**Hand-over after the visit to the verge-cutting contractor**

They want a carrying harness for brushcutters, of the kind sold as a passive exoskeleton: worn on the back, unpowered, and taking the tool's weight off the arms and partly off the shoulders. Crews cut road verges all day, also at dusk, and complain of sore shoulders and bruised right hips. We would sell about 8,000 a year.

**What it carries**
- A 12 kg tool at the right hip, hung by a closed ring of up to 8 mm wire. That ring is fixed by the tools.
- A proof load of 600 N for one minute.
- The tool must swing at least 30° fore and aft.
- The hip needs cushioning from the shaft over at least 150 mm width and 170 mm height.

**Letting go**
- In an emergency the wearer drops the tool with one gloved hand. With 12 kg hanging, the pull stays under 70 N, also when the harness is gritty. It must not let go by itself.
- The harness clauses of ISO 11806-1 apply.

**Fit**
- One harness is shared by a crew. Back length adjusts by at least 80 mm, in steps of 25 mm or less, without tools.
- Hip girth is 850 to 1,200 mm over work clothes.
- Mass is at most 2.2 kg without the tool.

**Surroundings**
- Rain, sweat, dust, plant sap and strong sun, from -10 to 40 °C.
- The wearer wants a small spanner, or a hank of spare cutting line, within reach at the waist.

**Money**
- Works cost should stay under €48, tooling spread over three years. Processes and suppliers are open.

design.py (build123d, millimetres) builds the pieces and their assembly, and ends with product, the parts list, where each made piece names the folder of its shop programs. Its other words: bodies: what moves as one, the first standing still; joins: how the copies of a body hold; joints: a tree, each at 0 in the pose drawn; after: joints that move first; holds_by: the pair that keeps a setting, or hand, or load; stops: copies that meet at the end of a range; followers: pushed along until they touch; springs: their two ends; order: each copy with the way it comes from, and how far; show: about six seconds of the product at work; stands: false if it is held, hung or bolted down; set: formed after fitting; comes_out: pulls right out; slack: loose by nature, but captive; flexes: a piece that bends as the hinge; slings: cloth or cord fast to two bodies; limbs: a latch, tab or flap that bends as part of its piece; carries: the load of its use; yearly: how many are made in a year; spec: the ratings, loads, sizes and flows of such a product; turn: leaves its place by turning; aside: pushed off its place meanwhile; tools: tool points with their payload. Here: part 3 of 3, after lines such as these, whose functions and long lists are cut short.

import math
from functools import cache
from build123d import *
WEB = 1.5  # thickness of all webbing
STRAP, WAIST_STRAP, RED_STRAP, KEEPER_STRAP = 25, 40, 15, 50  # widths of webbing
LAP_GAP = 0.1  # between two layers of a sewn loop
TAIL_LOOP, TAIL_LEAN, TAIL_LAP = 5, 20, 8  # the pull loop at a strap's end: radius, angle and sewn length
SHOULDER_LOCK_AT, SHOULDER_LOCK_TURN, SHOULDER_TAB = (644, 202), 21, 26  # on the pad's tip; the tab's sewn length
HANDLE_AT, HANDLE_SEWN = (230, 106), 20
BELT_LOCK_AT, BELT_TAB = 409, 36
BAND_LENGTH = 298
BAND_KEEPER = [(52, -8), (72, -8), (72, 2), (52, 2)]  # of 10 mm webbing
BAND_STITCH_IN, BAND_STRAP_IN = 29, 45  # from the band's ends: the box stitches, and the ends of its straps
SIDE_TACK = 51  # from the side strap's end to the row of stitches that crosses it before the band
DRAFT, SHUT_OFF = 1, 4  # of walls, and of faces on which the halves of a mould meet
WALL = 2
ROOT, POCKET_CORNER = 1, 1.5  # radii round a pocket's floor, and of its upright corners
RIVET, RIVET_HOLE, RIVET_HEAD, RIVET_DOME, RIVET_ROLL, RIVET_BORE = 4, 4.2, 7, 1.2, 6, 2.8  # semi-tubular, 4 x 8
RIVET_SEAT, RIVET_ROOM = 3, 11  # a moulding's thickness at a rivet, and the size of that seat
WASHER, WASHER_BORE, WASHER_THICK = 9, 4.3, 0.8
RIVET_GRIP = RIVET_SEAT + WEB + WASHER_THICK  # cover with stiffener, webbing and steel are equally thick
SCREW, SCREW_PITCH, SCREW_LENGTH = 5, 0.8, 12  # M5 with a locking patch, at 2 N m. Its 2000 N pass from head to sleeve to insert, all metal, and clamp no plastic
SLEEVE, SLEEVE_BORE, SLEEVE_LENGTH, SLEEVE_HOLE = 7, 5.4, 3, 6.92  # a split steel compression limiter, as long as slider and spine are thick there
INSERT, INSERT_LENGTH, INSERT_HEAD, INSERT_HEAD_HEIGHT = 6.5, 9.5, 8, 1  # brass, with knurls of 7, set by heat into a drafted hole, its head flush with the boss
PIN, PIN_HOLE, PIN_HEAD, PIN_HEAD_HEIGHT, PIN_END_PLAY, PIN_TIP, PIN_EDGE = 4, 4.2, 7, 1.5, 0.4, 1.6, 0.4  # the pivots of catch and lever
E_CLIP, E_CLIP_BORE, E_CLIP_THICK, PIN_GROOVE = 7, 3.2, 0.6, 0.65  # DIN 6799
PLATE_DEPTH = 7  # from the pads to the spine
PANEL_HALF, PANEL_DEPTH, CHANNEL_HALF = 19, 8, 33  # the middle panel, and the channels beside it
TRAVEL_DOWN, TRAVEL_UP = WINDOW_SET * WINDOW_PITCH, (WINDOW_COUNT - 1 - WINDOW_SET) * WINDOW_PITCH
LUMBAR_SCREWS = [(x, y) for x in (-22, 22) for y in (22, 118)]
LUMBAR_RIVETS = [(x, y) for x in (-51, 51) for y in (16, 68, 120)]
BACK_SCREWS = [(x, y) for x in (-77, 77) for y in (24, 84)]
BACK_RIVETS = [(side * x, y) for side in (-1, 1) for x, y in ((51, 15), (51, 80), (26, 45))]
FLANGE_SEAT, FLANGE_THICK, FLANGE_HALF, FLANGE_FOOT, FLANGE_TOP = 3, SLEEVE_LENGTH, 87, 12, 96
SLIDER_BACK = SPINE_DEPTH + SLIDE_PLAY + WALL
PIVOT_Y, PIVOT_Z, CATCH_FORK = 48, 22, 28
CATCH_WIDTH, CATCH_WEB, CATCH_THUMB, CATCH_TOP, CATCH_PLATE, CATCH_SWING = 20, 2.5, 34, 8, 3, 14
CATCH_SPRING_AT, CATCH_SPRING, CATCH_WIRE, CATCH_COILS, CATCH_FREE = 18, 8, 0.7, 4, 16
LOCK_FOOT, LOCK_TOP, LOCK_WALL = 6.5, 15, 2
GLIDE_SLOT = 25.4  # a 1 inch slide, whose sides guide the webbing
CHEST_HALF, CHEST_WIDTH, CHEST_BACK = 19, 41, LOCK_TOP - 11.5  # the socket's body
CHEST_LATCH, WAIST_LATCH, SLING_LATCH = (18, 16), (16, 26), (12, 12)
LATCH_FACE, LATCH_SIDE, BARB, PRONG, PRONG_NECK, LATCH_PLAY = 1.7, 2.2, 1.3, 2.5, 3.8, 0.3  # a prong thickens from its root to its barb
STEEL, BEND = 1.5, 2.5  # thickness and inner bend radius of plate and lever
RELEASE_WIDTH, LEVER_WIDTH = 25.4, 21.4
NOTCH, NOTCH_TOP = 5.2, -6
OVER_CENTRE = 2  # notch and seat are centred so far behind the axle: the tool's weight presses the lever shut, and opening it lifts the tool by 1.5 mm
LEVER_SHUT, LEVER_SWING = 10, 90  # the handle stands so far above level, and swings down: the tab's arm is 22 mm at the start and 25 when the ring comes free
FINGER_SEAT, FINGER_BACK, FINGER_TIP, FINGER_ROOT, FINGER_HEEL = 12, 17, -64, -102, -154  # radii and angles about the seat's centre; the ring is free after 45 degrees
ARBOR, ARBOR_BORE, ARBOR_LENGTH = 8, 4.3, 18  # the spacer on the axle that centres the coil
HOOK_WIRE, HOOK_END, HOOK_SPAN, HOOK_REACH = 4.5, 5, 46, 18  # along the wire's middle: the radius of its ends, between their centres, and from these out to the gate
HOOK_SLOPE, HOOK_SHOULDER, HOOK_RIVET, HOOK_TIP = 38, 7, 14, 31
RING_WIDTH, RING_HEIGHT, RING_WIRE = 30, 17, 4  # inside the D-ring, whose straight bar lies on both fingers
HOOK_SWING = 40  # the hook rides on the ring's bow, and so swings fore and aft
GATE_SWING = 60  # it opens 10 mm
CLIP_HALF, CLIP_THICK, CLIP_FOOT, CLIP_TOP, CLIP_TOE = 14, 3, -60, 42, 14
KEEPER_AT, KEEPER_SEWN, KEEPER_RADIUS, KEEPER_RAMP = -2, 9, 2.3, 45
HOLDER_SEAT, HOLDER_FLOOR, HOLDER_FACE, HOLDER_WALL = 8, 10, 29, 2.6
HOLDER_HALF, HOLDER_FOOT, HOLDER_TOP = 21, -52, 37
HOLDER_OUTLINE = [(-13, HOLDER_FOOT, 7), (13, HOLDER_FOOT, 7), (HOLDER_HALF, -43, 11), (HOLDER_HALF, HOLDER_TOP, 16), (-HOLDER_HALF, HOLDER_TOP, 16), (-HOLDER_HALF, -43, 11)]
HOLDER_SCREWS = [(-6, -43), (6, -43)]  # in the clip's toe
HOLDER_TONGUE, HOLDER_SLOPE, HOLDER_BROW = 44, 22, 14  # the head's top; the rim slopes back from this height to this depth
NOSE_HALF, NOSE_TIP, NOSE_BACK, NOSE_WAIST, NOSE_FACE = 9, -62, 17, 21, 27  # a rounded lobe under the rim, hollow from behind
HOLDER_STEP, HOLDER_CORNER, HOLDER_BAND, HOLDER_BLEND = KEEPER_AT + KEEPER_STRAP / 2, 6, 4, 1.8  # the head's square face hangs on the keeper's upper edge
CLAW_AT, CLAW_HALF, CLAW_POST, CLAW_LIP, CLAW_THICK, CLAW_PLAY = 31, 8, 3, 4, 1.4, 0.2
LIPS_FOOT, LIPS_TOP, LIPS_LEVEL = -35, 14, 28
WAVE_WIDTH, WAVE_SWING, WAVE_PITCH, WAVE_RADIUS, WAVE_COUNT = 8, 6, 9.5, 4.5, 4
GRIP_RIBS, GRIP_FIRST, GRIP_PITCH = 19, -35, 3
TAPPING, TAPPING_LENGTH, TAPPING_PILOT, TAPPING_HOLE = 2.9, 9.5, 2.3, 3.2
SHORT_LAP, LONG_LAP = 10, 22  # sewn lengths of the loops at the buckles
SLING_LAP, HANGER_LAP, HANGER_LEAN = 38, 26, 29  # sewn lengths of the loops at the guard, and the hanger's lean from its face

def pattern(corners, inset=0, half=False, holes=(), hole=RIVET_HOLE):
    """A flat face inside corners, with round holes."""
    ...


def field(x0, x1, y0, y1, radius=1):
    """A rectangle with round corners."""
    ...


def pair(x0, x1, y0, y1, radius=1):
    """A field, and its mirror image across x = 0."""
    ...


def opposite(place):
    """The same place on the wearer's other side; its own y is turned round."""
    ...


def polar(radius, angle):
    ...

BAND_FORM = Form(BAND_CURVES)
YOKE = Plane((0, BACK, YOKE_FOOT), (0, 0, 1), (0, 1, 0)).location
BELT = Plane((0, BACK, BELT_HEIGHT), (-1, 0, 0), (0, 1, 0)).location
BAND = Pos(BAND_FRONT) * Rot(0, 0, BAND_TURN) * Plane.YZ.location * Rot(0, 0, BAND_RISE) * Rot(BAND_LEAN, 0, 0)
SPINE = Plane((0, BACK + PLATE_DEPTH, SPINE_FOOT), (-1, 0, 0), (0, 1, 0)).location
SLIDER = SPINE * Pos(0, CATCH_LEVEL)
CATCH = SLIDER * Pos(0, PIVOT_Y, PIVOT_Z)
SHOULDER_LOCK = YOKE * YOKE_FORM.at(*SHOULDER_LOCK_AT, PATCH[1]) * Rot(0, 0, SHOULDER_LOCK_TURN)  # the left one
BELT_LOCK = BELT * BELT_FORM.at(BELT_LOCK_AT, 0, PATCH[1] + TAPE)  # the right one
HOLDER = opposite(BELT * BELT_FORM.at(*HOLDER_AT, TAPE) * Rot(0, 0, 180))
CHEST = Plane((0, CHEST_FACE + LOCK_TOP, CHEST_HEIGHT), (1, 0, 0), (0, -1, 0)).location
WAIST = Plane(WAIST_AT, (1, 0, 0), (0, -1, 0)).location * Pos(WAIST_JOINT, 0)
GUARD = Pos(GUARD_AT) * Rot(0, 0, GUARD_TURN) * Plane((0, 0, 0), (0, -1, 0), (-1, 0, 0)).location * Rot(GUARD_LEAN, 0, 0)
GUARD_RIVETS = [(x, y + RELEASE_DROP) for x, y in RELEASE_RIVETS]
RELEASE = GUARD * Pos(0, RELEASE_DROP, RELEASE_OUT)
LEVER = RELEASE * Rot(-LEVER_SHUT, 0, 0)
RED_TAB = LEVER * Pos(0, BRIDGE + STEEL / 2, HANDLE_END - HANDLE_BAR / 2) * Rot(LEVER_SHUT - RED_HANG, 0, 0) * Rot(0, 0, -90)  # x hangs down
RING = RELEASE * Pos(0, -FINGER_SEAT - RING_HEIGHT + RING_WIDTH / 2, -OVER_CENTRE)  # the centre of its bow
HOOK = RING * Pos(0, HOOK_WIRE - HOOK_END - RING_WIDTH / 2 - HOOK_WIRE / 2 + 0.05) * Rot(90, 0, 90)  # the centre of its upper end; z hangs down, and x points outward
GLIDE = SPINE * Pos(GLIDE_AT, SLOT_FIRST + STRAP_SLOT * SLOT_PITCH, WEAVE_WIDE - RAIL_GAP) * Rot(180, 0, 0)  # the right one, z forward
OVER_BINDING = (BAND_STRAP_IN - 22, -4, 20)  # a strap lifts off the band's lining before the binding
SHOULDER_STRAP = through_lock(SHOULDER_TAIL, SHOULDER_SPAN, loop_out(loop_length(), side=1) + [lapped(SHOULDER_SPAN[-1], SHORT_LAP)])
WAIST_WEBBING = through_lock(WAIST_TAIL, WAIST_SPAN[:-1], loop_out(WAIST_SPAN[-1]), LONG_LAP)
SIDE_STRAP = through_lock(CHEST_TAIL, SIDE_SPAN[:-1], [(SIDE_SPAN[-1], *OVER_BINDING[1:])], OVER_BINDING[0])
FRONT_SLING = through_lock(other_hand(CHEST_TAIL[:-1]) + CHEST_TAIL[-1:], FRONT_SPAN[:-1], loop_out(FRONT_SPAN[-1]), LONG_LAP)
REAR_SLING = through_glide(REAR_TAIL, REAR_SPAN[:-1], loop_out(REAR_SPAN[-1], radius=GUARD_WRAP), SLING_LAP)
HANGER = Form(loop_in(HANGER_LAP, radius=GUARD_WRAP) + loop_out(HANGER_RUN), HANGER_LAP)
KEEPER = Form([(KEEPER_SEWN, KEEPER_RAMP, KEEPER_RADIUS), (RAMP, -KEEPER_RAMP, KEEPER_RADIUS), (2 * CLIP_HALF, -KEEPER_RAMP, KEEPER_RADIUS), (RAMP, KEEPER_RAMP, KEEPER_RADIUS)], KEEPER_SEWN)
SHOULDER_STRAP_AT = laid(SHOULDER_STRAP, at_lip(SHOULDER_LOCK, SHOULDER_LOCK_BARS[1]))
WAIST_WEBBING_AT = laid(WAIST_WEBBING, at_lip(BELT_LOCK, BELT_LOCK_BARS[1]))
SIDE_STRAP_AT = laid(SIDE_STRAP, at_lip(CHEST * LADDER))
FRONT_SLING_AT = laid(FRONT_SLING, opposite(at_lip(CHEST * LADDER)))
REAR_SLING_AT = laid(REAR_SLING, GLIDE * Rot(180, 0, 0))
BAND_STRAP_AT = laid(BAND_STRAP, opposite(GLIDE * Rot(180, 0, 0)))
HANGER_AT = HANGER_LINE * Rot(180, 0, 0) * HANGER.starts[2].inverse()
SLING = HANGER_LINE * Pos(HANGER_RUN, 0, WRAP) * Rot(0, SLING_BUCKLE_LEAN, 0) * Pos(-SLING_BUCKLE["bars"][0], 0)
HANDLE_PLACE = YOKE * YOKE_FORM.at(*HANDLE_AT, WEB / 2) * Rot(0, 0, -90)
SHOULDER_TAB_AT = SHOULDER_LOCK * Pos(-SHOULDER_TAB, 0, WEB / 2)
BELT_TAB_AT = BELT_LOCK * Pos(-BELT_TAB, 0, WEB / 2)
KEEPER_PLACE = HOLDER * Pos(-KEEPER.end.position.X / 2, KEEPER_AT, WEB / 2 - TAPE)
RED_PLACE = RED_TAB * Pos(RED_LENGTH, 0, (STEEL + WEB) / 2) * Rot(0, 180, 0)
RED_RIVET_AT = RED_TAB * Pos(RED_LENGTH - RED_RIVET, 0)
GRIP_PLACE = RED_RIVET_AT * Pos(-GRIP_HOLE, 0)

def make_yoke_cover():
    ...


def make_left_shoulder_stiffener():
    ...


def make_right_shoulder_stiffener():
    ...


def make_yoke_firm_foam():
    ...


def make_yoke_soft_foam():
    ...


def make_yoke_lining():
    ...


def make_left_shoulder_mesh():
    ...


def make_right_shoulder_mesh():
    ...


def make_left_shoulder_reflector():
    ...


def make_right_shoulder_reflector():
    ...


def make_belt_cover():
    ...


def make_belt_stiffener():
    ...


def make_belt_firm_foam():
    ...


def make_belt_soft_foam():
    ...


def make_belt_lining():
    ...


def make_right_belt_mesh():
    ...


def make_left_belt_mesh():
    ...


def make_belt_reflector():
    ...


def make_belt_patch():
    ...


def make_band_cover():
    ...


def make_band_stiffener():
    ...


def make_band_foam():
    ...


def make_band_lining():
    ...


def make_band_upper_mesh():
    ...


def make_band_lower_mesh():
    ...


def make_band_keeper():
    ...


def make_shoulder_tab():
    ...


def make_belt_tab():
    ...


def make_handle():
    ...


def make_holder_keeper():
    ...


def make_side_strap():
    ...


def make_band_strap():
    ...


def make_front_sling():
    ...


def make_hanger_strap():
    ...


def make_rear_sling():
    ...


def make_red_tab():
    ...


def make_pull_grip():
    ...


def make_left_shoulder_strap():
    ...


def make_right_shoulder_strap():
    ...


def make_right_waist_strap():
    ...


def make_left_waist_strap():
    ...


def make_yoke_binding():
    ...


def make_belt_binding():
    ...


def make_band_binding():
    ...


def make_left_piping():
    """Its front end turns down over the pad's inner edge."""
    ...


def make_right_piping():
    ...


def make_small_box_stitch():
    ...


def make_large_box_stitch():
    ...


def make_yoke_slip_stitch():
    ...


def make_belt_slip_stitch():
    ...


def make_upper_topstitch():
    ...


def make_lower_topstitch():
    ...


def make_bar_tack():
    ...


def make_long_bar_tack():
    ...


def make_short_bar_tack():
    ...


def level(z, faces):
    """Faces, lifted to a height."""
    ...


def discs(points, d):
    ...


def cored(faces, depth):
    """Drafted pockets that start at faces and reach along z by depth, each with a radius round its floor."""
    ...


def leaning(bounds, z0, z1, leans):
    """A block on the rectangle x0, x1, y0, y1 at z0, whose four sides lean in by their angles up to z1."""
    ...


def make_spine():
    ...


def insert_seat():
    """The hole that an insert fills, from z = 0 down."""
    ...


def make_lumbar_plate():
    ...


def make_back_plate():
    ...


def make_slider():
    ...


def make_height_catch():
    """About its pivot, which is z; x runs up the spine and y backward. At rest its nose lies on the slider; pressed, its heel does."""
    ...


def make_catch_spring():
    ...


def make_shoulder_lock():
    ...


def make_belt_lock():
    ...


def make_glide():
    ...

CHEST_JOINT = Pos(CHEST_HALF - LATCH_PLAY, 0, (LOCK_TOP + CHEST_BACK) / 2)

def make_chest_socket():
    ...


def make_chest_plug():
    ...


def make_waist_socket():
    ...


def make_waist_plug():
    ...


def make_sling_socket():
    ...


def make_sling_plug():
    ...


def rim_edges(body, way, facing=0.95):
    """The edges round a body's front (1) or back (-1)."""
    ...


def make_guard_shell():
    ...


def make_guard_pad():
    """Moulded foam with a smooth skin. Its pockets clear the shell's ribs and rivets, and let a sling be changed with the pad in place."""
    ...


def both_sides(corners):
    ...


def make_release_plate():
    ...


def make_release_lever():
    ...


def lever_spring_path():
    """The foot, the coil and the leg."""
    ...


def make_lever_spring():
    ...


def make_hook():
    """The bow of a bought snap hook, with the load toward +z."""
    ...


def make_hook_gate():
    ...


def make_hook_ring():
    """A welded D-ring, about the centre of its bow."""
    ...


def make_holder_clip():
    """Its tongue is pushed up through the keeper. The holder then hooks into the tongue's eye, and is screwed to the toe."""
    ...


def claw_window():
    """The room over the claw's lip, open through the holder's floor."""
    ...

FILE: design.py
def holder_channel():
    """The room behind the lips, open toward the belt and, at its slanted upper end, into the mouth."""
    half = HOLDER_HALF - HOLDER_WALL + 0.4
    with BuildPart() as room:
        add(leaning((-half, half, LIPS_FOOT + WALL, LIPS_TOP + 3), HOLDER_SEAT, LIPS_LEVEL - WALL, (DRAFT, DRAFT, DRAFT, 2 * SHUT_OFF)))
        open_ends = room.faces().sort_by(Axis.Z)[0].edges() + room.faces().sort_by(Axis.Y)[-1].edges()
        fillet(room.edges() - open_ends, POCKET_CORNER)
    return room.part


def holder_relief():
    """The room behind the holder's nose."""
    return leaning((-NOSE_HALF - 1.2, NOSE_HALF + 1.2, NOSE_TIP - 3, HOLDER_FOOT + 0.6), HOLDER_SEAT, NOSE_WAIST, (SHUT_OFF, SHUT_OFF, SHUT_OFF, DRAFT))


def wavy_slot():
    """It is open into the mouth, and has a round lower end."""
    first = LIPS_TOP + WAVE_PITCH / 2 - 1
    middle = [(WAVE_SWING * (-1) ** k, first - k * WAVE_PITCH) for k in range(WAVE_COUNT + 1)]
    foot = middle[-1][1] - WAVE_PITCH / 2
    shore = lambda x: [(middle[0][0] + x, first), *[(u + x, y, WAVE_RADIUS) for u, y in middle[1:]], (x, foot, WAVE_RADIUS / 4), (x, foot - WAVE_WIDTH / 2 - 1, WAVE_WIDTH / 2 - 0.5)]
    return pattern(shore(-WAVE_WIDTH / 2) + shore(WAVE_WIDTH / 2)[::-1])


def make_holder():
    back, side = CLIP_THICK + CLAW_PLAY / 2, HOLDER_HALF
    head = both_sides([(CLIP_HALF, HOLDER_STEP, 3), (CLIP_HALF, HOLDER_TONGUE - HOLDER_CORNER, 3), (CLIP_HALF - HOLDER_CORNER, HOLDER_TONGUE, 3)])
    inside = lambda y0, y1: (pattern(HOLDER_OUTLINE, HOLDER_WALL) & field(-side, side, y0, y1, 0)).face()
    with BuildPart() as nose:
        plan = level(NOSE_WAIST, field(-NOSE_HALF, NOSE_HALF, NOSE_TIP, HOLDER_FOOT + 10, 7))
        extrude(plan, NOSE_FACE - NOSE_WAIST, taper=DRAFT)
        fillet(nose.edges().group_by(Axis.Z)[-1], 5)
        extrude(plan, NOSE_BACK - NOSE_WAIST, taper=DRAFT)
        fillet(nose.edges().group_by(Axis.Z)[0], 3)
    with BuildPart() as holder:
        # A round-shouldered body with a sloping top, its edges rounded in front and behind
        extrude(level(HOLDER_FLOOR, pattern(HOLDER_OUTLINE)), HOLDER_FACE - HOLDER_FLOOR, taper=DRAFT)
        with BuildSketch(Plane.YZ):
            add(pattern([(0, HOLDER_FACE + 1), (0, HOLDER_FACE), (HOLDER_SLOPE, HOLDER_FACE, 12), (HOLDER_TOP + 1, HOLDER_BROW), (HOLDER_TOP + 1, HOLDER_FACE + 1)]))
        extrude(amount=side, both=True, mode=Mode.SUBTRACT)
        fillet(rim_edges(holder.part, 1, 0.5), HOLDER_BLEND)
        extrude(level(HOLDER_FLOOR, pattern(HOLDER_OUTLINE)), HOLDER_SEAT - HOLDER_FLOOR, taper=DRAFT)
        fillet(holder.edges().group_by(Axis.Z)[0], HOLDER_BLEND - 0.3)
        add(holder_relief(), mode=Mode.SUBTRACT)
        add(nose.part)
        add(cored(level(NOSE_BACK, field(3.5 - NOSE_HALF, NOSE_HALF - 3.5, NOSE_TIP + 3.5, HOLDER_FOOT - 0.5, 2.9)), NOSE_FACE - WALL - 0.5 - NOSE_BACK), mode=Mode.SUBTRACT)
        # Grip ribs, which rise from a plain band
        ribs = [face for k in range(GRIP_RIBS) for y in [GRIP_FIRST + k * GRIP_PITCH] for face in pair(side - 1, side + 0.3, y - 0.8, y + 0.8, 0.5)]
        extrude(level(HOLDER_FLOOR, pair(side - 1, side + 0.5, GRIP_FIRST - 2, GRIP_FIRST + GRIP_RIBS * GRIP_PITCH - 1, 0.7)), HOLDER_BAND, taper=DRAFT)
        extrude(level(HOLDER_FLOOR + HOLDER_BAND, ribs), HOLDER_FACE - 4 - HOLDER_FLOOR - HOLDER_BAND, taper=0.6)
        # The head, which reaches back to the clip's tongue, and its claw
        extrude(level(HOLDER_FLOOR, pattern(head)), back - HOLDER_FLOOR, taper=DRAFT)
        extrude(level(back, field(-CLAW_HALF, CLAW_HALF, CLAW_AT - CLAW_LIP, CLAW_AT + CLAW_POST, 0.5)), -back, taper=DRAFT)
        add(claw_window(), mode=Mode.SUBTRACT)
        extrude(level(back, pair(CLAW_HALF + WALL, CLIP_HALF - WALL, HOLDER_STEP + WALL, CLAW_AT + CLAW_POST, 0.6)), HOLDER_SEAT - back, taper=DRAFT, mode=Mode.SUBTRACT)
        crown = pattern(head, WALL) & field(-side, side, CLAW_AT + CLAW_POST + WALL, HOLDER_TONGUE, 0)
        extrude(level(back, crown.face()), HOLDER_SEAT - back, taper=DRAFT, mode=Mode.SUBTRACT)
        # The face: lips just under the rim, a mouth above them, and a pocket for the screws below
        extrude(level(LIPS_LEVEL, pattern(HOLDER_OUTLINE, HOLDER_WALL - 0.1)), HOLDER_FACE - LIPS_LEVEL, mode=Mode.SUBTRACT)
        well = inside(HOLDER_FOOT, LIPS_FOOT)
        well = well.fillet_2d(POCKET_CORNER, well.vertices().group_by(Axis.Y)[-1])
        add(cored(level(LIPS_LEVEL, [inside(LIPS_TOP, HOLDER_TOP), well]), HOLDER_FLOOR - LIPS_LEVEL), mode=Mode.SUBTRACT)
        add(holder_channel(), mode=Mode.SUBTRACT)
        extrude(level(LIPS_LEVEL, wavy_slot()), -WALL, mode=Mode.SUBTRACT)
        extrude(level(HOLDER_SEAT, discs(HOLDER_SCREWS, TAPPING_HOLE)), WALL, mode=Mode.SUBTRACT)
    return holder.part


# ---- Standard parts


def make_screw():
    with BuildPart() as screw:
        with BuildSketch(Plane.XZ):
            with BuildLine():
                Polyline((1.9, 2.75), (0, 2.75), (0, -SCREW_LENGTH), (1.9, -SCREW_LENGTH), (SCREW / 2, 0.6 - SCREW_LENGTH), (SCREW / 2, 0), (4.75, 0), (4.75, 0.4))
                RadiusArc((4.75, 0.4), (1.9, 2.75), -5)
            make_face()
        revolve()
        with BuildSketch(Plane.XY.offset(2.75)):
            RegularPolygon(1.5, 6, major_radius=False)
        extrude(amount=-2, mode=Mode.SUBTRACT)
    return screw.part


def make_insert():
    """A headed heat-set insert, its face on z = 0."""
    with BuildPart() as insert:
        add(insert_seat())
        chamfer(insert.edges().group_by(Axis.Z)[0], 0.3)
        extrude(discs([(0, 0)], SCREW), -INSERT_LENGTH, mode=Mode.SUBTRACT)
    return insert.part


def make_sleeve():
    """A compression limiter, with its split closed as it sits in its hole."""
    with BuildPart() as sleeve:
        extrude(discs([(0, 0)], SLEEVE), SLEEVE_LENGTH)
        chamfer(sleeve.edges().filter_by(GeomType.CIRCLE), 0.15)
        extrude(discs([(0, 0)], SLEEVE_BORE), SLEEVE_LENGTH, mode=Mode.SUBTRACT)
    return sleeve.part


def make_holder_screw():
    with BuildPart() as screw:
        with BuildSketch(Plane.XZ):
            Polygon((0, 2.4), (0, -TAPPING_LENGTH), (0.3, -TAPPING_LENGTH), (TAPPING / 2, 2.3 - TAPPING_LENGTH), (TAPPING / 2, 0), (2.75, 0), (2.75, 1.4), (1.8, 2.4), align=None)
        revolve()
        with Locations((0, 0, 2.4)):
            Box(3, 0.7, 2.4, mode=Mode.SUBTRACT)
            Box(0.7, 3, 2.4, mode=Mode.SUBTRACT)
    return screw.part


def make_rivet():
    """A semi-tubular rivet as set: its bored tip is rolled over."""
    with BuildPart() as rivet:
        with BuildSketch(Plane.XZ):
            with BuildLine():
                TangentArc((0, RIVET_DOME), (RIVET_HEAD / 2, 0), tangent=(1, 0))
                Polyline((RIVET_HEAD / 2, 0), (RIVET / 2, 0), (RIVET / 2, -RIVET_GRIP), (RIVET_ROLL / 2, -RIVET_GRIP))
                RadiusArc((RIVET_ROLL / 2, -RIVET_GRIP), (RIVET_BORE / 2, -RIVET_GRIP), (RIVET_ROLL - RIVET_BORE) / 4)
                Polyline((RIVET_BORE / 2, -RIVET_GRIP), (0, 0.5 - RIVET_GRIP), (0, RIVET_DOME))
            make_face()
        revolve()
    return rivet.part

def make_spring_arbor():
    with BuildPart() as sleeve:
        Cylinder(ARBOR / 2, ARBOR_LENGTH, align=(Align.CENTER, Align.CENTER, Align.MIN))
        chamfer(sleeve.edges().filter_by(GeomType.CIRCLE), 0.2)
        Cylinder(ARBOR_BORE / 2, ARBOR_LENGTH, align=(Align.CENTER, Align.CENTER, Align.MIN), mode=Mode.SUBTRACT)
    return sleeve.part


def make_washer():
    with BuildPart() as washer:
        extrude(discs([(0, 0)], WASHER), WASHER_THICK)
        Cylinder(WASHER_BORE / 2, 3 * WASHER_THICK, mode=Mode.SUBTRACT)
    return washer.part


def headed_pin(grip):
    """Its head bears on z = 0, and an E-clip sits in its groove beyond the grip."""
    groove, tip = -grip - PIN_END_PLAY, -grip - PIN_END_PLAY - PIN_GROOVE - PIN_TIP
    with BuildPart() as pin:
        extrude(discs([(0, 0)], PIN_HEAD), PIN_HEAD_HEIGHT)
        extrude(discs([(0, 0)], PIN), tip)
        chamfer([pin.edges().filter_by(GeomType.CIRCLE).sort_by(Axis.Z)[end] for end in (0, -1)], PIN_EDGE)
        with BuildSketch(Plane.XY.offset(groove)):
            Circle(PIN)
            Circle(E_CLIP_BORE / 2, mode=Mode.SUBTRACT)
        extrude(amount=-PIN_GROOVE, mode=Mode.SUBTRACT)
    return pin.part


def make_catch_pin():
    return headed_pin(CATCH_FORK)


def make_lever_pin():
    return headed_pin(RELEASE_WIDTH)


def make_e_clip():
    with BuildPart() as clip:
        with BuildSketch():
            Circle(E_CLIP / 2)
            Circle(E_CLIP_BORE / 2, mode=Mode.SUBTRACT)
            Rectangle(E_CLIP, 0.85 * E_CLIP_BORE, align=(Align.MIN, Align.CENTER), mode=Mode.SUBTRACT)
        extrude(amount=E_CLIP_THICK)
    return clip.part


# ---- Where the fastenings lie

LAP = 1.5 * WEB + LAP_GAP  # from the middle of one layer of a loop to the outside of the other
TURNED = Rot(180, 0, 0)
BACK_RIVETS_AT = [SLIDER * Pos(*at, RIVET_SEAT - PLATE_DEPTH) for at in BACK_RIVETS]
LUMBAR_RIVETS_AT = [SPINE * Pos(*at, RIVET_SEAT - PLATE_DEPTH) for at in LUMBAR_RIVETS]
RELEASE_RIVETS_AT = [GUARD * Pos(*at, STEEL) for at in GUARD_RIVETS]
RIVETS_AT = BACK_RIVETS_AT + LUMBAR_RIVETS_AT + RELEASE_RIVETS_AT + [RED_RIVET_AT * Pos(0, 0, WEB + STEEL / 2)]
CATCH_PIN_AT = CATCH * Rot(0, 90, 0) * Pos(0, 0, CATCH_FORK / 2)
LEVER_PIN_AT = RELEASE * Rot(0, 90, 0) * Pos(0, 0, RELEASE_WIDTH / 2)
E_CLIPS_AT = [place * Pos(0, 0, -grip - PIN_END_PLAY - E_CLIP_THICK) for place, grip in ((CATCH_PIN_AT, CATCH_FORK), (LEVER_PIN_AT, RELEASE_WIDTH))]
INSERTS_AT = [SLIDER * Pos(*at, FLANGE_SEAT) for at in BACK_SCREWS] + [SPINE * Pos(*at, PANEL_DEPTH) for at in LUMBAR_SCREWS]


def both(place):
    return [place, opposite(place)]


def on_tail(place):
    return place * Pos(TAIL_LAP / 2, 0, LAP)


def on_loop(place, strap, lap):
    return place * strap.end * Pos(-lap / 2, 0, -LAP) * TURNED


SMALL_BOXES = [*zip(both(SHOULDER_TAB_AT * Pos(SHOULDER_TAB / 2 + 2, 0, LAP)), ("Shoulder tab-1", "Shoulder tab-2")),
               *zip(both(HANDLE_PLACE * Pos(HANDLE_SEWN / 2, 0, WEB / 2)), ("Handle-1", "Handle-1")),
               (BAND * BAND_FORM.at(BAND_STITCH_IN, 0), "Band cover-1"), (BAND * BAND_FORM.at(BAND_LENGTH - BAND_STITCH_IN, 5), "Band cover-1"),
               (on_loop(FRONT_SLING_AT, FRONT_SLING[0], LONG_LAP), "Front sling-1"), (HANGER_AT * HANGER.end * Pos(-HANGER_LAP / 2, 0, WEB / 2), "Hanger strap-1"),
               (on_loop(REAR_SLING_AT, REAR_SLING[0], SLING_LAP), "Rear sling-1")]
LARGE_BOXES = [*zip(both(BELT_TAB_AT * Pos(BELT_TAB / 2, 0, LAP)), ("Belt tab-1", "Belt tab-2"))]
SHOULDER_STRAPS, WAIST_STRAPS = ("Left shoulder strap-1", "Right shoulder strap-1"), ("Right waist strap-1", "Left waist strap-1")
TACKS = [*zip(both(on_tail(SHOULDER_STRAP_AT)), SHOULDER_STRAPS), *zip(both(SHOULDER_STRAP_AT * SHOULDER_STRAP[0].turns[-1] * Pos(0, 0, -WEB / 2) * TURNED), SHOULDER_STRAPS),
         (on_tail(SIDE_STRAP_AT), "Side strap-1"), (on_tail(BAND_STRAP_AT), "Band strap-1"), (on_tail(REAR_SLING_AT), "Rear sling-1"), (on_tail(FRONT_SLING_AT), "Front sling-1"),
         (SIDE_STRAP_AT * SIDE_STRAP[0].turns[-1] * Pos(OVER_BINDING[0] - SIDE_TACK, 0, WEB / 2), "Side strap-1"),
         *[(on_loop(REAR_SLING_AT, REAR_SLING[0], SLING_LAP) * Pos(side * (SLING_LAP / 2 - 4), 0), "Rear sling-1") for side in (-1, 1)]]
LONG_TACKS = [*zip(both(on_tail(WAIST_WEBBING_AT)), WAIST_STRAPS), *zip(both(on_loop(WAIST_WEBBING_AT, WAIST_WEBBING[0], LONG_LAP)), WAIST_STRAPS),
              *zip(both(BELT_TAB_AT * Pos(1.5, 0, LAP)), ("Belt tab-1", "Belt tab-2")),
              (KEEPER_PLACE * Pos(KEEPER_SEWN / 2, 0, WEB / 2), "Holder keeper-1"), (KEEPER_PLACE * KEEPER.end * Pos(-KEEPER_SEWN / 2, 0, WEB / 2), "Holder keeper-1")]
SHORT_TACKS = [(BAND * BAND_FORM.at(x, (BAND_KEEPER[0][1] + BAND_KEEPER[2][1]) / 2, WEB), "Band keeper-1") for x in (BAND_KEEPER[0][0] + 2, BAND_KEEPER[1][0] - 2)]

if __name__ == "__main__":
    reflector, patch, belt_tab, belt_lock = make_belt_reflector(), make_belt_patch(), make_belt_tab(), make_belt_lock()
    shoulder_tab, shoulder_lock, glide = make_shoulder_tab(), make_shoulder_lock(), make_glide()
    screw, insert, sleeve, holder_screw = make_screw(), make_insert(), make_sleeve(), make_holder_screw()
    rivet, washer, e_clip = make_rivet(), make_washer(), make_e_clip()
    small_box, large_box, tack, long_tack, short_tack = make_small_box_stitch(), make_large_box_stitch(), make_bar_tack(), make_long_bar_tack(), make_short_bar_tack()
    assembly = Compound(children=[
        SPINE * make_spine(),  # Spine-1
        SPINE * make_lumbar_plate(),  # Lumbar plate-1
        BELT * make_belt_cover(),  # Belt cover-1
        BELT * make_belt_stiffener(),  # Belt stiffener-1
        BELT * make_belt_firm_foam(),  # Belt firm foam-1
        BELT * make_belt_soft_foam(),  # Belt soft foam-1
        BELT * make_belt_lining(),  # Belt lining-1
        BELT * make_belt_binding(),  # Belt binding-1
        BELT * make_right_belt_mesh(),  # Right belt mesh-1
        BELT * make_left_belt_mesh(),  # Left belt mesh-1
        *[place * reflector for place in both(BELT)],  # Belt reflector
        *[place * patch for place in both(BELT)],  # Belt patch
        *[place * belt_tab for place in both(BELT_TAB_AT)],  # Belt tab
        *[place * belt_lock for place in both(BELT_LOCK)],  # Belt lock
        WAIST_WEBBING_AT * make_right_waist_strap(),  # Right waist strap-1
        opposite(WAIST_WEBBING_AT) * make_left_waist_strap(),  # Left waist strap-1
        WAIST * make_waist_socket(),  # Waist socket-1
        WAIST * make_waist_plug(),  # Waist plug-1
        KEEPER_PLACE * make_holder_keeper(),  # Holder keeper-1
        HOLDER * make_holder_clip(),  # Holder clip-1
        HOLDER * make_holder(),  # Holder-1
        *[HOLDER * Pos(*at, HOLDER_SEAT + WALL) * holder_screw for at in HOLDER_SCREWS],  # Holder screw
        SLIDER * make_back_plate(),  # Back plate-1
        SLIDER * make_slider(),  # Slider-1
        CATCH * Plane.YZ.location * make_height_catch(),  # Height catch-1
        CATCH_PIN_AT * make_catch_pin(),  # Catch pin-1
        SLIDER * Pos(0, PIVOT_Y + CATCH_SPRING_AT, SLIDER_BACK) * make_catch_spring(),  # Catch spring-1
        YOKE * make_yoke_cover(),  # Yoke cover-1
        YOKE * make_left_shoulder_stiffener(),  # Left shoulder stiffener-1
        YOKE * make_right_shoulder_stiffener(),  # Right shoulder stiffener-1
        YOKE * make_yoke_firm_foam(),  # Yoke firm foam-1
        YOKE * make_yoke_soft_foam(),  # Yoke soft foam-1
        YOKE * make_yoke_lining(),  # Yoke lining-1
        YOKE * make_yoke_binding(),  # Yoke binding-1
        YOKE * make_left_shoulder_mesh(),  # Left shoulder mesh-1
        YOKE * make_right_shoulder_mesh(),  # Right shoulder mesh-1
        YOKE * make_left_piping(),  # Left piping-1
        YOKE * make_right_piping(),  # Right piping-1
        YOKE * make_left_shoulder_reflector(),  # Left shoulder reflector-1
        YOKE * make_right_shoulder_reflector(),  # Right shoulder reflector-1
        HANDLE_PLACE * make_handle(),  # Handle-1
        *[place * shoulder_tab for place in both(SHOULDER_TAB_AT)],  # Shoulder tab
        *[place * shoulder_lock for place in both(SHOULDER_LOCK)],  # Shoulder lock
        SHOULDER_STRAP_AT * make_left_shoulder_strap(),  # Left shoulder strap-1
        opposite(SHOULDER_STRAP_AT) * make_right_shoulder_strap(),  # Right shoulder strap-1
        CHEST * make_chest_socket(),  # Chest socket-1
        CHEST * make_chest_plug(),  # Chest plug-1
        SIDE_STRAP_AT * make_side_strap(),  # Side strap-1
        BAND * make_band_cover(),  # Band cover-1
        BAND * make_band_stiffener(),  # Band stiffener-1
        BAND * make_band_foam(),  # Band foam-1
        BAND * make_band_lining(),  # Band lining-1
        BAND * make_band_binding(),  # Band binding-1
        BAND * make_band_upper_mesh(),  # Band upper mesh-1
        BAND * make_band_lower_mesh(),  # Band lower mesh-1
        BAND * make_band_keeper(),  # Band keeper-1
        BAND_STRAP_AT * make_band_strap(),  # Band strap-1
        *[place * glide for place in both(GLIDE)],  # Glide
        REAR_SLING_AT * make_rear_sling(),  # Rear sling-1
        FRONT_SLING_AT * make_front_sling(),  # Front sling-1
        SLING * make_sling_socket(),  # Sling socket-1
        SLING * make_sling_plug(),  # Sling plug-1
        HANGER_AT * make_hanger_strap(),  # Hanger strap-1
        GUARD * make_guard_shell(),  # Guard shell-1
        GUARD * make_guard_pad(),  # Guard pad-1
        RELEASE * make_release_plate(),  # Release plate-1
        LEVER * make_release_lever(),  # Release lever-1
        RELEASE * make_lever_spring(),  # Lever spring-1
        RELEASE * Rot(0, 90, 0) * Pos(0, 0, -ARBOR_LENGTH / 2) * make_spring_arbor(),  # Spring arbor-1
        LEVER_PIN_AT * make_lever_pin(),  # Lever pin-1
        RED_PLACE * make_red_tab(),  # Red tab-1
        GRIP_PLACE * make_pull_grip(),  # Pull grip-1
        RING * make_hook_ring(),  # Hook ring-1
        HOOK * make_hook(),  # Hook-1
        HOOK * make_hook_gate(),  # Hook gate-1
        *[place * insert for place in INSERTS_AT],  # Insert
        *[place * sleeve for place in INSERTS_AT],  # Sleeve
        *[place * Pos(0, 0, SLEEVE_LENGTH) * screw for place in INSERTS_AT],  # Screw
        *[place * rivet for place in RIVETS_AT],  # Rivet
        *[place * Pos(0, 0, -RIVET_GRIP) * washer for place in RIVETS_AT],  # Washer
        *[place * e_clip for place in E_CLIPS_AT],  # E-clip
        *[place * small_box for place, on in SMALL_BOXES],  # Small box stitch
        *[place * large_box for place, on in LARGE_BOXES],  # Large box stitch
        *[place * tack for place, on in TACKS],  # Bar tack
        *[place * long_tack for place, on in LONG_TACKS],  # Long bar tack
        *[place * short_tack for place, on in SHORT_TACKS],  # Short bar tack
        YOKE * make_yoke_slip_stitch(),  # Yoke slip stitch-1
        BELT * make_belt_slip_stitch(),  # Belt slip stitch-1
        BAND * make_upper_topstitch(),  # Upper topstitch-1
        BAND * make_lower_topstitch(),  # Lower topstitch-1
    ])


# ---- The product

BLACK_CLOTH, BLACK_WEBBING, BLACK_PLASTIC = "#1d1d1e fabric", "#262628 fabric", "#2c2c2e plastic"
GREY_MESH, REFLECTIVE, YELLOW = "#77777a fabric", "#f0f0f0 fabric", "#f2c012"
PAYLOAD, PROOF_LOAD = 12, 600  # kg of tool on the hook; N that hook, straps and spine hold for a minute
PRESSED = 5  # degrees by which a prong is pressed in
CHEST_PARTED = 55  # how far the chest buckle's halves are drawn apart
TAB_LIFT = LEVER_SWING  # the tab turns back on the handle as far as the lever turns
LEVER_TUCK, LEVER_SLANT = 62, 20  # the lever is lowered behind the ring at a slant, and turned so far about its seat to bring its fingers under it
RING_LIFT = NOTCH_TOP + FINGER_SEAT - RING_WIRE  # to the roof of its notch


def made(material, finish, *names, **more):
    return {name: {"folder": name.lower().replace(" ", "_"), "material": material, "finish": finish, **more} for name in names}


def sewn_on(name, finish, grams):
    return {"bought": name, "material": "fabric", "finish": finish, "grams": grams}


def unit(name, material, finish, grams):
    return {part: {"bought": name, "material": material, "finish": finish, "grams": mass} for part, mass in grams.items()}


def copies(name, first, last=None):
    return [f"{name}-{k}" for k in range(first, (last or first) + 1)]


def one(*names):
    return [f"{name}-1" for name in names]


def spot(place, *at):
    """A point of a place, in the product's frame."""
    return [round(v, 3) for v in (place * Pos(*at or (0, 0, 0))).position]


def way(place, *along):
    return [round(v, 5) for v in (place * Pos(*along)).position - place.position]


def chest_prong(k, side):
    joint, arm = CHEST_JOINT.position, CHEST_WIDTH / 2 - LATCH_SIDE - LATCH_PLAY
    y0, y1 = sorted((side * (arm - 4.8), side * CHEST_WIDTH / 2))
    return {"name": f"chest prong {k}", "of": "Chest plug-1", "at": spot(CHEST, joint.X, side * (arm - PRONG / 2), joint.Z), "axis": way(CHEST, 0, 0, side), "range": [0, PRESSED],
            "box": [[joint.X - sum(CHEST_LATCH), y0, CHEST_BACK], [joint.X - 0.5, y1, LOCK_TOP]]}


def buckle(name, on, moves, at, axis, latch):
    return {"name": f"{name} buckle", "type": "slide", "on": on, "moves": moves, "at": at, "axis": axis, "range": [0, sum(latch) - 4], "comes_out": True,
            "holds_by": one(f"{name.capitalize()} plug", f"{name.capitalize()} socket")}


def put(names, along, travel=40):
    return {"put": names, "from": along, "travel": travel}


def threaded(*names):
    return [{"put": [name], "in_place": "threaded"} for name in names]


def stuffed(cloth, *names):
    return [{"put": [name], "along": cloth} for name in names]


def stitches(*pieces):
    return [stitch for stitch, on in STITCHES if on in pieces]


STITCHES = [(f"{name}-{k}", on) for name, runs in (("Small box stitch", SMALL_BOXES), ("Large box stitch", LARGE_BOXES), ("Bar tack", TACKS), ("Long bar tack", LONG_TACKS),
                                                     ("Short bar tack", SHORT_TACKS)) for k, (place, on) in enumerate(runs, 1)]
STITCHES += [one(*seam) for seam in (("Yoke slip stitch", "Yoke lining"), ("Belt slip stitch", "Belt lining"), ("Upper topstitch", "Band upper mesh"), ("Lower topstitch", "Band lower mesh"))]
YOKE_COPIES = (one("Back plate", "Slider", "Catch pin", "E-clip", "Catch spring", "Yoke cover", "Left shoulder stiffener", "Right shoulder stiffener", "Yoke firm foam", "Yoke soft foam", "Yoke lining",
                   "Yoke binding", "Left shoulder mesh", "Right shoulder mesh", "Left piping", "Right piping", "Left shoulder reflector", "Right shoulder reflector", "Handle",
                   "Left shoulder strap", "Chest plug")
               + copies("Shoulder tab", 1, 2) + copies("Shoulder lock", 1, 2) + copies("Screw", 1, 4) + copies("Insert", 1, 4) + copies("Sleeve", 1, 4) + copies("Rivet", 1, 6) + copies("Washer", 1, 6))
LONG_STRAPS = [*SHOULDER_STRAPS, *WAIST_STRAPS, "Side strap-1", "Front sling-1"]
UP, DOWN, FORWARD, BACKWARD, LEFT, RIGHT = [0, 0, 1], [0, 0, -1], [0, -1, 0], [0, 1, 0], [1, 0, 0], [-1, 0, 0]
OUTWARD, INWARD, ALONG_AXLE = way(GUARD, 0, 0, 1), way(GUARD, 0, 0, -1), way(RELEASE, 1, 0, 0)
HOOK_BED = spot(HOOK, 0, 0, HOOK_SPAN + HOOK_END - HOOK_WIRE / 2)
SPRING_FOOT, _, SPRING_LEG = lever_spring_path()

product = {
    "name": "Brushcutter harness with a sliding spine",
    "yearly": 8000,
    "pieces": {
        **made("PA6-GF30", BLACK_PLASTIC, "Spine", "Belt lock"),
        **made("PP", BLACK_PLASTIC, "Lumbar plate", "Back plate"),
        **made("PP", BLACK_PLASTIC, "Belt stiffener", "Left shoulder stiffener", "Right shoulder stiffener", "Band stiffener", flexible=True),
        **made("PA6", BLACK_PLASTIC, "Slider", "Guard shell"),
        **made("acetal (POM)", BLACK_PLASTIC, "Height catch", "Shoulder lock", "Chest socket", "Chest plug"),
        **made("ASA", BLACK_PLASTIC, "Holder clip"),
        **made("ASA", f"{YELLOW} plastic", "Holder"),
        **made("stainless steel 420", "stainless steel", "Release plate", "Release lever", "Pull grip"),
        **made("stainless steel 304", "stainless steel", "Catch pin", "Lever pin", "Catch spring"),
        **made("stainless spring steel 301", "stainless steel", "Lever spring"),
        **made("foam", "#202020 foam", "Yoke firm foam", "Yoke soft foam", "Belt firm foam", "Belt soft foam", "Band foam", "Guard pad"),
        **made("fabric", BLACK_CLOTH, "Yoke cover", "Yoke lining", "Belt cover", "Belt lining", "Belt patch", "Band cover", "Band lining"),
        **made("fabric", GREY_MESH, "Left shoulder mesh", "Right shoulder mesh", "Left belt mesh", "Right belt mesh", "Band upper mesh", "Band lower mesh"),
        **made("fabric", REFLECTIVE, "Left shoulder reflector", "Right shoulder reflector", "Belt reflector"),
        **made("fabric", BLACK_WEBBING, "Left shoulder strap", "Right shoulder strap", "Left waist strap", "Right waist strap", "Side strap", "Band strap", "Front sling", "Rear sling",
               "Hanger strap", "Shoulder tab", "Belt tab", "Handle", "Holder keeper", "Band keeper"),
        **made("fabric", "#c4161c fabric", "Red tab"),
        "Yoke binding": sewn_on("polyester binding tape 55 mm, black", BLACK_CLOTH, 40),
        "Belt binding": sewn_on("polyester binding tape 50 mm, black", BLACK_CLOTH, 26),
        "Band binding": sewn_on("polyester binding tape 32 mm, black", BLACK_CLOTH, 6),
        "Left piping": sewn_on("polyester piping 3 mm, yellow", f"{YELLOW} fabric", 1.5),
        "Right piping": sewn_on("polyester piping 3 mm, yellow", f"{YELLOW} fabric", 1.5),
        **{name: sewn_on("bonded polyester thread Tex 70, black", "#3a3a3c fabric", 0.05)
           for name in ("Small box stitch", "Large box stitch", "Bar tack", "Long bar tack", "Short bar tack", "Yoke slip stitch", "Belt slip stitch")},
        **{name: sewn_on("bonded polyester thread Tex 70, grey", "#909094 fabric", 0.05) for name in ("Upper topstitch", "Lower topstitch")},
        **unit("side-squeeze waist buckle for 40 mm webbing, acetal, black", "acetal (POM)", BLACK_PLASTIC, {"Waist socket": 24, "Waist plug": 13}),
        **unit("heavy-duty side-squeeze buckle for 25 mm webbing, acetal, black, 900 N", "acetal (POM)", BLACK_PLASTIC, {"Sling socket": 9, "Sling plug": 6}),
        **unit(f"D-shaped snap hook {HOOK_WIRE} x 60 on a welded D-ring {RING_WIDTH} x {RING_WIRE}, sprung gate, tempered steel, plated, 120 kg", "alloy steel 42CrMo4", "zinc steel",
               {"Hook": 14.3, "Hook gate": 2.3, "Hook ring": 9}),
        "Glide": {"bought": f"three-bar slide, {GLIDE_SLOT} inside, for {STRAP} mm webbing, aluminium 7075, black anodised, 2 kN", "material": "aluminium 7075-T6", "finish": "#2c2c2e paint", "grams": 4},
        "Screw": {"bought": f"ISO7380 M{SCREW}x{SCREW_LENGTH}"},
        "Insert": {"bought": f"headed heat-set insert M{SCREW} x {INSERT_LENGTH}, knurled, brass", "material": "brass C360", "finish": "brass", "grams": 1.5,
                   "threads": [{"male": False, "d": SCREW, "pitch": SCREW_PITCH, "from": [0, 0, 0], "to": [0, 0, -INSERT_LENGTH]}]},
        "Sleeve": {"bought": f"split compression limiter for M{SCREW}, {SLEEVE} x {SLEEVE_LENGTH}, spring steel, zinc plated", "material": "spring steel", "finish": "zinc steel", "grams": 0.36},
        "Holder screw": {"bought": f"TAPPING {TAPPING}x{TAPPING_LENGTH}"},
        "Rivet": {"bought": "semi-tubular rivet, as set, 4 x 8", "material": "zinc steel", "finish": "zinc steel", "grams": 0.86, "set": True},
        "Spring arbor": {"bought": f"round spacer M4 x {ARBOR_LENGTH}, bore {ARBOR_BORE}, outside {ARBOR}, nylon", "material": "PA6", "finish": "natural white nylon", "grams": 1.3},
        "Washer": {"bought": f"ISO7089 M{RIVET}"},
        "E-clip": {"bought": f"DIN6799 {E_CLIP_BORE}"},
    },
    "bodies": {
        "frame": one("Spine"),
        "yoke": YOKE_COPIES + stitches(*YOKE_COPIES),
        "catch": one("Height catch"),
        "chest socket": one("Chest socket", "Right shoulder strap") + stitches("Right shoulder strap-1"),
        "waist plug": one("Waist plug", "Left waist strap") + stitches("Left waist strap-1"),
        "sling plug": one("Sling plug", "Front sling") + stitches("Front sling-1"),
        "lever": one("Release lever"),
        "pull tab": one("Red tab", "Pull grip") + copies("Rivet", 17) + copies("Washer", 17),
        "hook ring": one("Hook ring"),
        "hook": one("Hook"),
        "gate": one("Hook gate"),
    },
    # "tie" is a loop of webbing round a bar, closed by stitches, or a strap that is threaded round a lock's bar or the spine's rail and pinched there
    # A glide is tied to nothing: it is captive on its strap, which is woven through it twice.
    "joins": [
        *[[*one(f"{pad} binding", f"{pad} {layer}"), "sew"] for pad in ("Yoke", "Belt", "Band") for layer in ("cover", "lining")],
        *[[*one(a, b), "glue"] for a, b in (("Yoke firm foam", "Yoke soft foam"), ("Belt firm foam", "Belt soft foam"), ("Band foam", "Band lining"), ("Guard pad", "Guard shell"))],
        *[[*one(f"{side} {part}", "Yoke cover"), "sew"] for side in ("Left", "Right") for part in ("shoulder mesh", "piping", "shoulder reflector")],
        *[[*one(f"{side} piping", f"{side} shoulder mesh"), "sew"] for side in ("Left", "Right")],
        *[[*one(part, "Belt cover"), "sew"] for part in ("Left belt mesh", "Right belt mesh", "Holder keeper")],
        *[[*one(part, "Band cover"), "sew"] for part in ("Band upper mesh", "Band lower mesh", "Band keeper")],
        *[[*one(part, "Band lining"), "sew"] for part in ("Side strap", "Band strap")],  # the stitches go on through foam, stiffener and cover
        *[[f"{a}-{k}", f"{b}-{k}", how] for k in (1, 2) for a, b, how in (("Belt patch", "Belt reflector", "sew"), ("Belt tab", "Belt patch", "sew"),
                                                                          ("Belt tab", "Belt lock", "tie"), ("Shoulder tab", "Shoulder lock", "tie"))],
        *[[reflector, "Belt cover-1", "sew"] for reflector in copies("Belt reflector", 1, 2)],
        ["Shoulder tab-1", "Left shoulder reflector-1", "sew"],
        ["Shoulder tab-2", "Right shoulder reflector-1", "sew"],
        ["Handle-1", "Yoke cover-1", "sew"],
        *[[stitch, on, "sew"] for stitch, on in STITCHES],
        *[[*one(strap, bar), "tie"] for strap, bar in (("Left shoulder strap", "Shoulder lock"), ("Left shoulder strap", "Chest plug"), ("Right waist strap", "Belt lock"),
                                                       ("Right waist strap", "Waist socket"), ("Hanger strap", "Sling socket"), ("Right shoulder strap", "Chest socket"),
                                                       ("Hanger strap", "Guard shell"), ("Rear sling", "Guard shell"),
                                                       ("Front sling", "Sling plug"), ("Rear sling", "Spine"), ("Band strap", "Spine"))],
        ["Left waist strap-1", "Waist plug-1", "tie"],
        *[[f"{part}-{k}", host, "press"] for part, hosts in (("Insert", one("Back plate", "Lumbar plate")), ("Sleeve", one("Slider", "Spine"))) for k in range(1, 9) for host in [hosts[k > 4]]],
        ["E-clip-1", "Catch pin-1", "snap"],
        ["E-clip-2", "Lever pin-1", "snap"],
    ],
    # The eight straps are also set by hand in their locks and glides, as far as their tails' loops allow; the belt goes from 970 to 1350 round inside.
    "joints": [
        {"name": "back length", "type": "slide", "on": "frame", "moves": "yoke", "at": spot(SLIDER), "axis": UP, "range": [-TRAVEL_DOWN, TRAVEL_UP],
         "after": {"height catch": CATCH_SWING}, "holds_by": one("Height catch", "Spine")},
        {"name": "height catch", "type": "hinge", "on": "yoke", "moves": "catch", "at": spot(CATCH), "axis": LEFT, "range": [0, CATCH_SWING]},
        {**buckle("chest", "yoke", "chest socket", spot(CHEST * CHEST_JOINT), RIGHT, CHEST_LATCH), "range": [0, CHEST_PARTED], "after": {"chest prong 1": PRESSED, "chest prong 2": PRESSED}},
        buckle("waist", "frame", "waist plug", spot(WAIST), LEFT, WAIST_LATCH),
        buckle("sling", "frame", "sling plug", spot(SLING), way(SLING, 1, 0, 0), SLING_LATCH),
        {"name": "release", "type": "hinge", "on": "frame", "moves": "lever", "at": spot(RELEASE), "axis": ALONG_AXLE, "range": [0, LEVER_SWING], "after": {"pull tab": -TAB_LIFT}},
        {"name": "pull tab", "type": "hinge", "on": "lever", "moves": "pull tab", "at": spot(RED_TAB), "axis": ALONG_AXLE, "range": [-TAB_LIFT, 0], "flexes": "Red tab-1", "holds_by": "hand"},
        {"name": "hook drop", "type": "slide", "on": "frame", "moves": "hook ring", "at": spot(RELEASE, 0, -FINGER_SEAT, -OVER_CENTRE), "axis": way(RELEASE, 0, -1, 0), "range": [-RING_LIFT, 40],
         "comes_out": True},
        {"name": "hook swing", "type": "hinge", "on": "hook ring", "moves": "hook", "at": spot(RING), "axis": way(RING, 0, 0, 1), "range": [-HOOK_SWING, HOOK_SWING], "slack": True},
        {"name": "hook gate", "type": "hinge", "on": "hook", "moves": "gate", "at": spot(HOOK, HOOK_REACH, 0, HOOK_RIVET), "axis": way(HOOK, 0, -1, 0), "range": [0, GATE_SWING],
         "holds_by": one("Hook", "Hook gate")},
    ],
    "stops": [
        *[{"joint": "back length", "at": at, "between": one("Back plate", "Spine")} for at in (-TRAVEL_DOWN, TRAVEL_UP)],
        *[{"joint": "height catch", "at": at, "between": one("Height catch", "Slider")} for at in (0, CATCH_SWING)],
        *[{"joint": "release", "at": at, "between": one("Release lever", "Release plate")} for at in (0, LEVER_SWING)],
        {"joint": "hook drop", "at": -RING_LIFT, "between": one("Hook ring", "Release plate")},
    ],
    "followers": [{"joint": "hook drop", "between": one("Hook ring", "Release lever"), "toward": 1}],
    "limbs": [chest_prong(1, 1), chest_prong(2, -1)],
    "slings": [["Right shoulder strap-1", "yoke", "chest socket"], ["Side strap-1", "frame", "yoke"], ["Left waist strap-1", "frame", "waist plug"], ["Front sling-1", "chest socket", "sling plug"]],
    "springs": [
        {"copy": "Catch spring-1", "from": ["yoke", spot(SLIDER, 0, PIVOT_Y + CATCH_SPRING_AT, SLIDER_BACK)], "to": ["catch", spot(CATCH, 0, CATCH_SPRING_AT, CATCH_TOP)]},
        {"copy": "Lever spring-1", "from": ["frame", spot(RELEASE, *SPRING_FOOT @ 0)], "to": ["lever", spot(RELEASE, *SPRING_LEG @ 1)]},
    ],
    # Yoke and belt are sewn and turned before anything stiff or thick goes in. Stiffeners and laminated foams are then pushed along inside the sleeves.
    "order": [
        {"group": "yoke", "steps": [
            {"put": one("Yoke cover")},
            put(one("Left shoulder mesh", "Right shoulder mesh"), UP),
            put(one("Left piping", "Right piping"), UP),
            put(one("Left shoulder reflector", "Right shoulder reflector"), FORWARD),
            put(one("Handle"), way(HANDLE_PLACE, 0, 0, 1)),
            put(copies("Shoulder lock", 1, 2), FORWARD),
            *threaded(*copies("Shoulder tab", 1, 2), *stitches("Shoulder tab-1", "Shoulder tab-2", "Handle-1")),
            put(one("Yoke lining"), DOWN, 300),
            *threaded("Yoke binding-1"),
            *stuffed("Yoke cover-1", *one("Left shoulder stiffener", "Right shoulder stiffener")),
            {"group": "back plate", "steps": [{"put": one("Back plate")}, put(copies("Insert", 1, 4), BACKWARD)]},
            put(["@back plate"], BACKWARD),
            put(copies("Washer", 1, 6), FORWARD),
            put(copies("Rivet", 1, 6), BACKWARD),
            {"group": "yoke foam", "steps": [{"put": one("Yoke firm foam")}, put(one("Yoke soft foam"), DOWN, 300)]},
            *stuffed("Yoke lining-1", "@yoke foam"),
            *threaded("Yoke slip stitch-1"),
        ]},
        {"group": "belt", "steps": [
            {"put": one("Belt cover")},
            put(one("Left belt mesh", "Right belt mesh"), UP, 100),
            *[put([f"{name}-{k}"], way(place, 0, 0, 1)) for k, place in enumerate(both(BELT_LOCK), 1) for name in ("Belt reflector", "Belt patch", "Belt lock")],
            *threaded(*copies("Belt tab", 1, 2), "Holder keeper-1", *stitches("Belt tab-1", "Belt tab-2", "Holder keeper-1")),
            put(one("Belt lining"), UP, 170),
            *threaded("Belt binding-1"),
            *stuffed("Belt cover-1", "Belt stiffener-1"),
            {"group": "lumbar plate", "steps": [{"put": one("Lumbar plate")}, put(copies("Insert", 5, 8), BACKWARD)]},
            put(["@lumbar plate"], BACKWARD),
            put(copies("Washer", 7, 12), FORWARD),
            put(copies("Rivet", 7, 12), BACKWARD),
            {"group": "belt foam", "steps": [{"put": one("Belt firm foam")}, put(one("Belt soft foam"), UP, 170)]},
            *stuffed("Belt lining-1", "@belt foam"),
            *threaded("Belt slip stitch-1"),
        ]},
        {"group": "rib band", "steps": [
            {"put": one("Band cover")},
            put(one("Band upper mesh", "Band lower mesh", "Band keeper"), LEFT),
            *threaded(*stitches("Band upper mesh-1", "Band lower mesh-1", "Band keeper-1")),
            *[put(one(layer), RIGHT, 80) for layer in ("Band stiffener", "Band foam", "Band lining")],
            *threaded("Band binding-1"),
        ]},
        {"put": ["@belt"]},
        put(one("Holder clip"), way(HOLDER, 0, -1, 0), CLIP_TOP - CLIP_FOOT),
        {"put": one("Holder"), "path": [way(HOLDER, 0, CLAW_LIP + CLAW_PLAY / 2, 0), way(HOLDER, 0, 0, 40)]},
        put(copies("Holder screw", 1, 2), way(HOLDER, 0, 0, 1)),
        {"group": "spine", "steps": [{"put": one("Spine")}, put(copies("Sleeve", 5, 8), BACKWARD)]},
        put(["@spine"], BACKWARD),

        put(copies("Screw", 5, 8), BACKWARD),
        put(["@yoke"], FORWARD),
        {"group": "slider", "steps": [{"put": one("Slider")}, put(copies("Sleeve", 1, 4), BACKWARD)]},
        put(["@slider"], BACKWARD),
        put(copies("Screw", 1, 4), BACKWARD),
        put(one("Catch spring"), BACKWARD),
        {**put(one("Height catch"), BACKWARD), "turn": {"at": spot(CATCH), "axis": LEFT, "angle": CATCH_SWING}},
        put(one("Catch pin"), way(CATCH_PIN_AT, 0, 0, 1)),
        put(one("E-clip"), way(CATCH_PIN_AT, -1, 0, 0)),
        put(copies("Glide", 1, 2), BACKWARD),
        *threaded("Band strap-1", "Rear sling-1"),
        put(["@rib band"], LEFT),
        put(one("Guard shell"), INWARD, 12),
        put(one("Release plate"), OUTWARD),
        put(one("Sling socket", "Sling plug"), way(SLING, 0, 0, 1)),
        *threaded("Hanger strap-1"),
        put(copies("Washer", 13, 16), INWARD, 12),
        put(copies("Rivet", 13, 16), OUTWARD),
        put(one("Guard pad"), INWARD, 12),
        put(one("Waist socket", "Waist plug"), FORWARD),
        put(one("Chest plug"), FORWARD),
        {**put(one("Chest socket"), RIGHT), "aside": {"chest prong 1": [0, 0, -2 * BARB], "chest prong 2": [0, 0, 2 * BARB]}},
        *threaded(*LONG_STRAPS, *stitches("Hanger strap-1", "Band strap-1", "Rear sling-1", "Band cover-1", *LONG_STRAPS)),
        put(one("Hook ring", "Hook", "Hook gate"), way(RELEASE, 0, -1, 0)),  # in use it goes back in with the lever pulled open
        {**put(one("Release lever"), way(RELEASE, 0, *polar(1, LEVER_SLANT)), 50), "turn": {"at": spot(RELEASE, 0, 0, -OVER_CENTRE), "axis": ALONG_AXLE, "angle": LEVER_TUCK}},
        put(one("Lever spring", "Spring arbor"), way(LEVER, 0, 0, 1), 60),
        put(one("Lever pin"), way(LEVER_PIN_AT, 0, 0, 1)),
        put(copies("E-clip", 2), way(LEVER_PIN_AT, -1, 0, 0)),
        *threaded("Red tab-1"),
        put(one("Pull grip"), way(RED_TAB, 1, 0, 0)),
        put(copies("Washer", 17), way(RED_TAB, 0, 0, -1), 8),
        put(copies("Rivet", 17), way(RED_TAB, 0, 0, 1)),
    ],
    "show": [
        {"move": {"height catch": CATCH_SWING}, "seconds": 0.3},
        {"move": {"back length": TRAVEL_UP}, "seconds": 0.8},
        {"move": {"back length": 0}, "seconds": 0.7},
        {"move": {"height catch": 0}, "seconds": 0.3},
        {"move": {"hook gate": GATE_SWING}, "seconds": 0.3},
        {"move": {"hook gate": 0}, "seconds": 0.3},
        {"move": {"hook swing": HOOK_SWING}, "seconds": 0.3},
        {"move": {"hook swing": -HOOK_SWING}, "seconds": 0.4},
        {"move": {"hook swing": 0}, "seconds": 0.4},
        {"move": {"pull tab": -TAB_LIFT}, "seconds": 0.4},
        {"move": {"release": LEVER_SWING}, "seconds": 0.9},
        {"move": {"chest prong 1": PRESSED, "chest prong 2": PRESSED}, "seconds": 0.2},
        {"move": {"chest buckle": sum(CHEST_LATCH)}, "seconds": 0.5},
        {"move": {"waist buckle": sum(WAIST_LATCH) - 4, "sling buckle": sum(SLING_LATCH) - 4}, "seconds": 0.7},
    ],
    "carries": [{"on": one("Hook"), "newtons": round(PAYLOAD * 9.81)}],
    "tools": [{"on": "Hook-1", "at": HOOK_BED, "payload_kg": PAYLOAD}],
    "stands": False,
    "spec": {"grams": 1950, "loads": [{"on": "Hook-1", "newtons": PROOF_LOAD}]},
}
